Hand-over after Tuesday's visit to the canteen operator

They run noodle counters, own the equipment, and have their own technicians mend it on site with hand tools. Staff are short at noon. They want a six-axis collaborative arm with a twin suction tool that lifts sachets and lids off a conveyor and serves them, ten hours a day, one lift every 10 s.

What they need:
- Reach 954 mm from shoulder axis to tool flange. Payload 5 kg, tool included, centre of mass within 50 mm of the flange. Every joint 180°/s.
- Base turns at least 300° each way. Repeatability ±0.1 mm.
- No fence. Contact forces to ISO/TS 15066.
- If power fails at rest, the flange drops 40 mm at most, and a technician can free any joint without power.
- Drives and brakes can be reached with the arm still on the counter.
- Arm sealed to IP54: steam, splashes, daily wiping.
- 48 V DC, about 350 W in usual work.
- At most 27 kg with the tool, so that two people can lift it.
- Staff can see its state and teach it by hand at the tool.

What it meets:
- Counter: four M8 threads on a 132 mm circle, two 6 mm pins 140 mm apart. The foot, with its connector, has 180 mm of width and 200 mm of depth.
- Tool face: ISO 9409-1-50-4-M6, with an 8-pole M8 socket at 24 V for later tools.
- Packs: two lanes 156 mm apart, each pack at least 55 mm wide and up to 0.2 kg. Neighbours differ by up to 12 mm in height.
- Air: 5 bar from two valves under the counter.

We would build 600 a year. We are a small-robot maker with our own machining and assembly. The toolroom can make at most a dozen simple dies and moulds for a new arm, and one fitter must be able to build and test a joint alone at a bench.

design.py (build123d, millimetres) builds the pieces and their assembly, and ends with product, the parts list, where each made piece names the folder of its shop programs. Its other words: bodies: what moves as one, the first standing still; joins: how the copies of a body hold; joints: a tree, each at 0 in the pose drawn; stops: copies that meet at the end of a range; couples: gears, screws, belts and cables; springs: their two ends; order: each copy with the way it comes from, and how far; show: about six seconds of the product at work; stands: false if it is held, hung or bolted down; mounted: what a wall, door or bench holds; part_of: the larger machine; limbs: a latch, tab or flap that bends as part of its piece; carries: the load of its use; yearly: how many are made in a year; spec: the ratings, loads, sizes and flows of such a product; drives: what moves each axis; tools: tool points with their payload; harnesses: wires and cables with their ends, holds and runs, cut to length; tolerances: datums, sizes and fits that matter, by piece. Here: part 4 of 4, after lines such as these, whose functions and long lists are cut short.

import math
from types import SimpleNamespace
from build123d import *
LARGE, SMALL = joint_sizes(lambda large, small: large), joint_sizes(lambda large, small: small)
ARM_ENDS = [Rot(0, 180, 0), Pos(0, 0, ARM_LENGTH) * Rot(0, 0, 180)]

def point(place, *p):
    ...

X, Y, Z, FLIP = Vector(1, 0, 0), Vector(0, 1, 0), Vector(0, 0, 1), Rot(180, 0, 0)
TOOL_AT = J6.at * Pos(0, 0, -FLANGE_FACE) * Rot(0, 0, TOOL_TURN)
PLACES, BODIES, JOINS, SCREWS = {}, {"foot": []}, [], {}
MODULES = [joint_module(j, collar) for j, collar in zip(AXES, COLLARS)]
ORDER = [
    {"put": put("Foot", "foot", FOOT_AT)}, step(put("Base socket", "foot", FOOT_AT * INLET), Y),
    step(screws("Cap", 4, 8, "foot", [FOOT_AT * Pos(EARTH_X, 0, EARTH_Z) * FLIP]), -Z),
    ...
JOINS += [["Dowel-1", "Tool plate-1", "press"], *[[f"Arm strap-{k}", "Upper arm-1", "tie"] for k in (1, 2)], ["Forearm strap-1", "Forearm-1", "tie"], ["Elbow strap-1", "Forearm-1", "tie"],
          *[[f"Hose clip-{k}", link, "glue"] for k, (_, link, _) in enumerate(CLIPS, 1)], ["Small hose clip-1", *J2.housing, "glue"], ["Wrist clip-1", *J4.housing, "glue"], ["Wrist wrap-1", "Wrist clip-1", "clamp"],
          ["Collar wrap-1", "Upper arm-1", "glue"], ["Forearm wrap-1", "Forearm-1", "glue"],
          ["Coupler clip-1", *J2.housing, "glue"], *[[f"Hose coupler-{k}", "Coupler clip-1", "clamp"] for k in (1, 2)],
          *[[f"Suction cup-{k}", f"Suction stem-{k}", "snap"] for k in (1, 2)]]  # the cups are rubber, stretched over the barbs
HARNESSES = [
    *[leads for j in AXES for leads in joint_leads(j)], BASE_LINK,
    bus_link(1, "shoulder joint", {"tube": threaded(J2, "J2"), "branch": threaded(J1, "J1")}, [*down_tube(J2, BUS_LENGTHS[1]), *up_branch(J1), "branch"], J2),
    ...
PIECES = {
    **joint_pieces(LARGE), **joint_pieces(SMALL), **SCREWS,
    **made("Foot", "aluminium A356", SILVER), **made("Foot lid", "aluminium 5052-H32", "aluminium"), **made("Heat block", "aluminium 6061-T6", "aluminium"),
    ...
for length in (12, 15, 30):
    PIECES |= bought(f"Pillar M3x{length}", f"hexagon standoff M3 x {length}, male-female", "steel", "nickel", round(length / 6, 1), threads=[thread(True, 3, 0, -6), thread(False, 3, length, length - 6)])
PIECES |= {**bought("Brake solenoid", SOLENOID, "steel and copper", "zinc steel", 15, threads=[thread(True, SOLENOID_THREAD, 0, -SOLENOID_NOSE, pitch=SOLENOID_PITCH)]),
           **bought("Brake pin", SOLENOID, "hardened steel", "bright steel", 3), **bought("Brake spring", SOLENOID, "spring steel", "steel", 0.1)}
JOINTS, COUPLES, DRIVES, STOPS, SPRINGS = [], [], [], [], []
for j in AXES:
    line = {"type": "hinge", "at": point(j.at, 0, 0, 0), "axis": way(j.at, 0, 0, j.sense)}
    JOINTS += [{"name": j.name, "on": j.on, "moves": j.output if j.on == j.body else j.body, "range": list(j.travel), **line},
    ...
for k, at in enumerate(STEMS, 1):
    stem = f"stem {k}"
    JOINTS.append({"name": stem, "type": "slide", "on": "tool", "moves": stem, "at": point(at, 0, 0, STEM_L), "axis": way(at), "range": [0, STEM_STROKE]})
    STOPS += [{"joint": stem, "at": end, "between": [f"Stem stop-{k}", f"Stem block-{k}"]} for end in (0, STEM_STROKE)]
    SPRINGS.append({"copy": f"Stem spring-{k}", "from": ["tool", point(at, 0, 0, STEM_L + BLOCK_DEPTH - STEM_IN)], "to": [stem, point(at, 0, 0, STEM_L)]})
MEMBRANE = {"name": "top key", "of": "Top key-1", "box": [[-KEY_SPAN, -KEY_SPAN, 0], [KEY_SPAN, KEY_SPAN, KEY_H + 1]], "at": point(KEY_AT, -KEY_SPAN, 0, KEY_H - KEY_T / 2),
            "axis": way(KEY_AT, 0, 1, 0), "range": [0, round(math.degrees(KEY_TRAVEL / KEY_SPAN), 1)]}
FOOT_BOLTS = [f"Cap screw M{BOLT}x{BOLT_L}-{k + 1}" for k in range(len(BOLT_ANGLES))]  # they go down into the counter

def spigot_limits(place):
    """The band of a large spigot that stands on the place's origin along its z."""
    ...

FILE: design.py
TOLERANCES = {"Large output flange": {"features": [spigot_limits(Pos(0, 0, LARGE.face) * FLIP)]}, "Upper arm": {"features": [spigot_limits(end) for end in ARM_ENDS]}}

product = {
    "name": "Six-axis collaborative arm with twin suction tool", "yearly": 600,
    "pieces": PIECES, "bodies": BODIES, "joins": JOINS, "joints": JOINTS, "stops": STOPS, "springs": SPRINGS, "limbs": [MEMBRANE], "couples": COUPLES,
    "drives": DRIVES, "order": ORDER, "harnesses": HARNESSES, "tolerances": TOLERANCES,
    "tools": [{"on": "Tool flange-1", "at": point(TOOL_AT, 0, 0, 0), "payload_kg": 5}],  # with its centre of mass within 50 mm of the flange; the wrists bear 2 kg at the cups
    "carries": [{"on": ["Tool flange-1"], "newtons": 49}], "stands": False, "mounted": ["Foot-1", *FOOT_BOLTS],
    "part_of": "serving counter",
    "spec": {"grams": 24000, "volts": 48, "watts": 350, "ip": 54, "mates": [["Foot-1", "PCD 132"], ["Tool flange-1", "PCD 50"]]},  # 23 kg of arm and an estimated 1 kg of tool
    "show": [
        {"light": True, "seconds": 0.3},
        {"move": {"shoulder": 0.9, "wrist 1": -0.9, "stem 1": 8, "stem 2": 8}, "seconds": 0.3},
        {"move": {"shoulder": 0, "wrist 1": 0, "stem 1": 0, "stem 2": 0}, "seconds": 0.2},
        {"move": {"shoulder": -22, "elbow": -4, "wrist 1": 26}, "seconds": 1},
        {"move": {"base": 80, "wrist 2": 25, "wrist 3": -90}, "seconds": 1.5},
        {"move": {"shoulder": 4, "elbow": -24, "wrist 1": 20, "wrist 2": 0}, "seconds": 1},
        {"move": {"shoulder": -22, "elbow": -4, "wrist 1": 26}, "seconds": 0.8},
        {"move": {"base": 0, "wrist 3": 0}, "seconds": 1.3},
        {"move": {"shoulder": 0, "elbow": 0, "wrist 1": 0}, "seconds": 0.9}]}
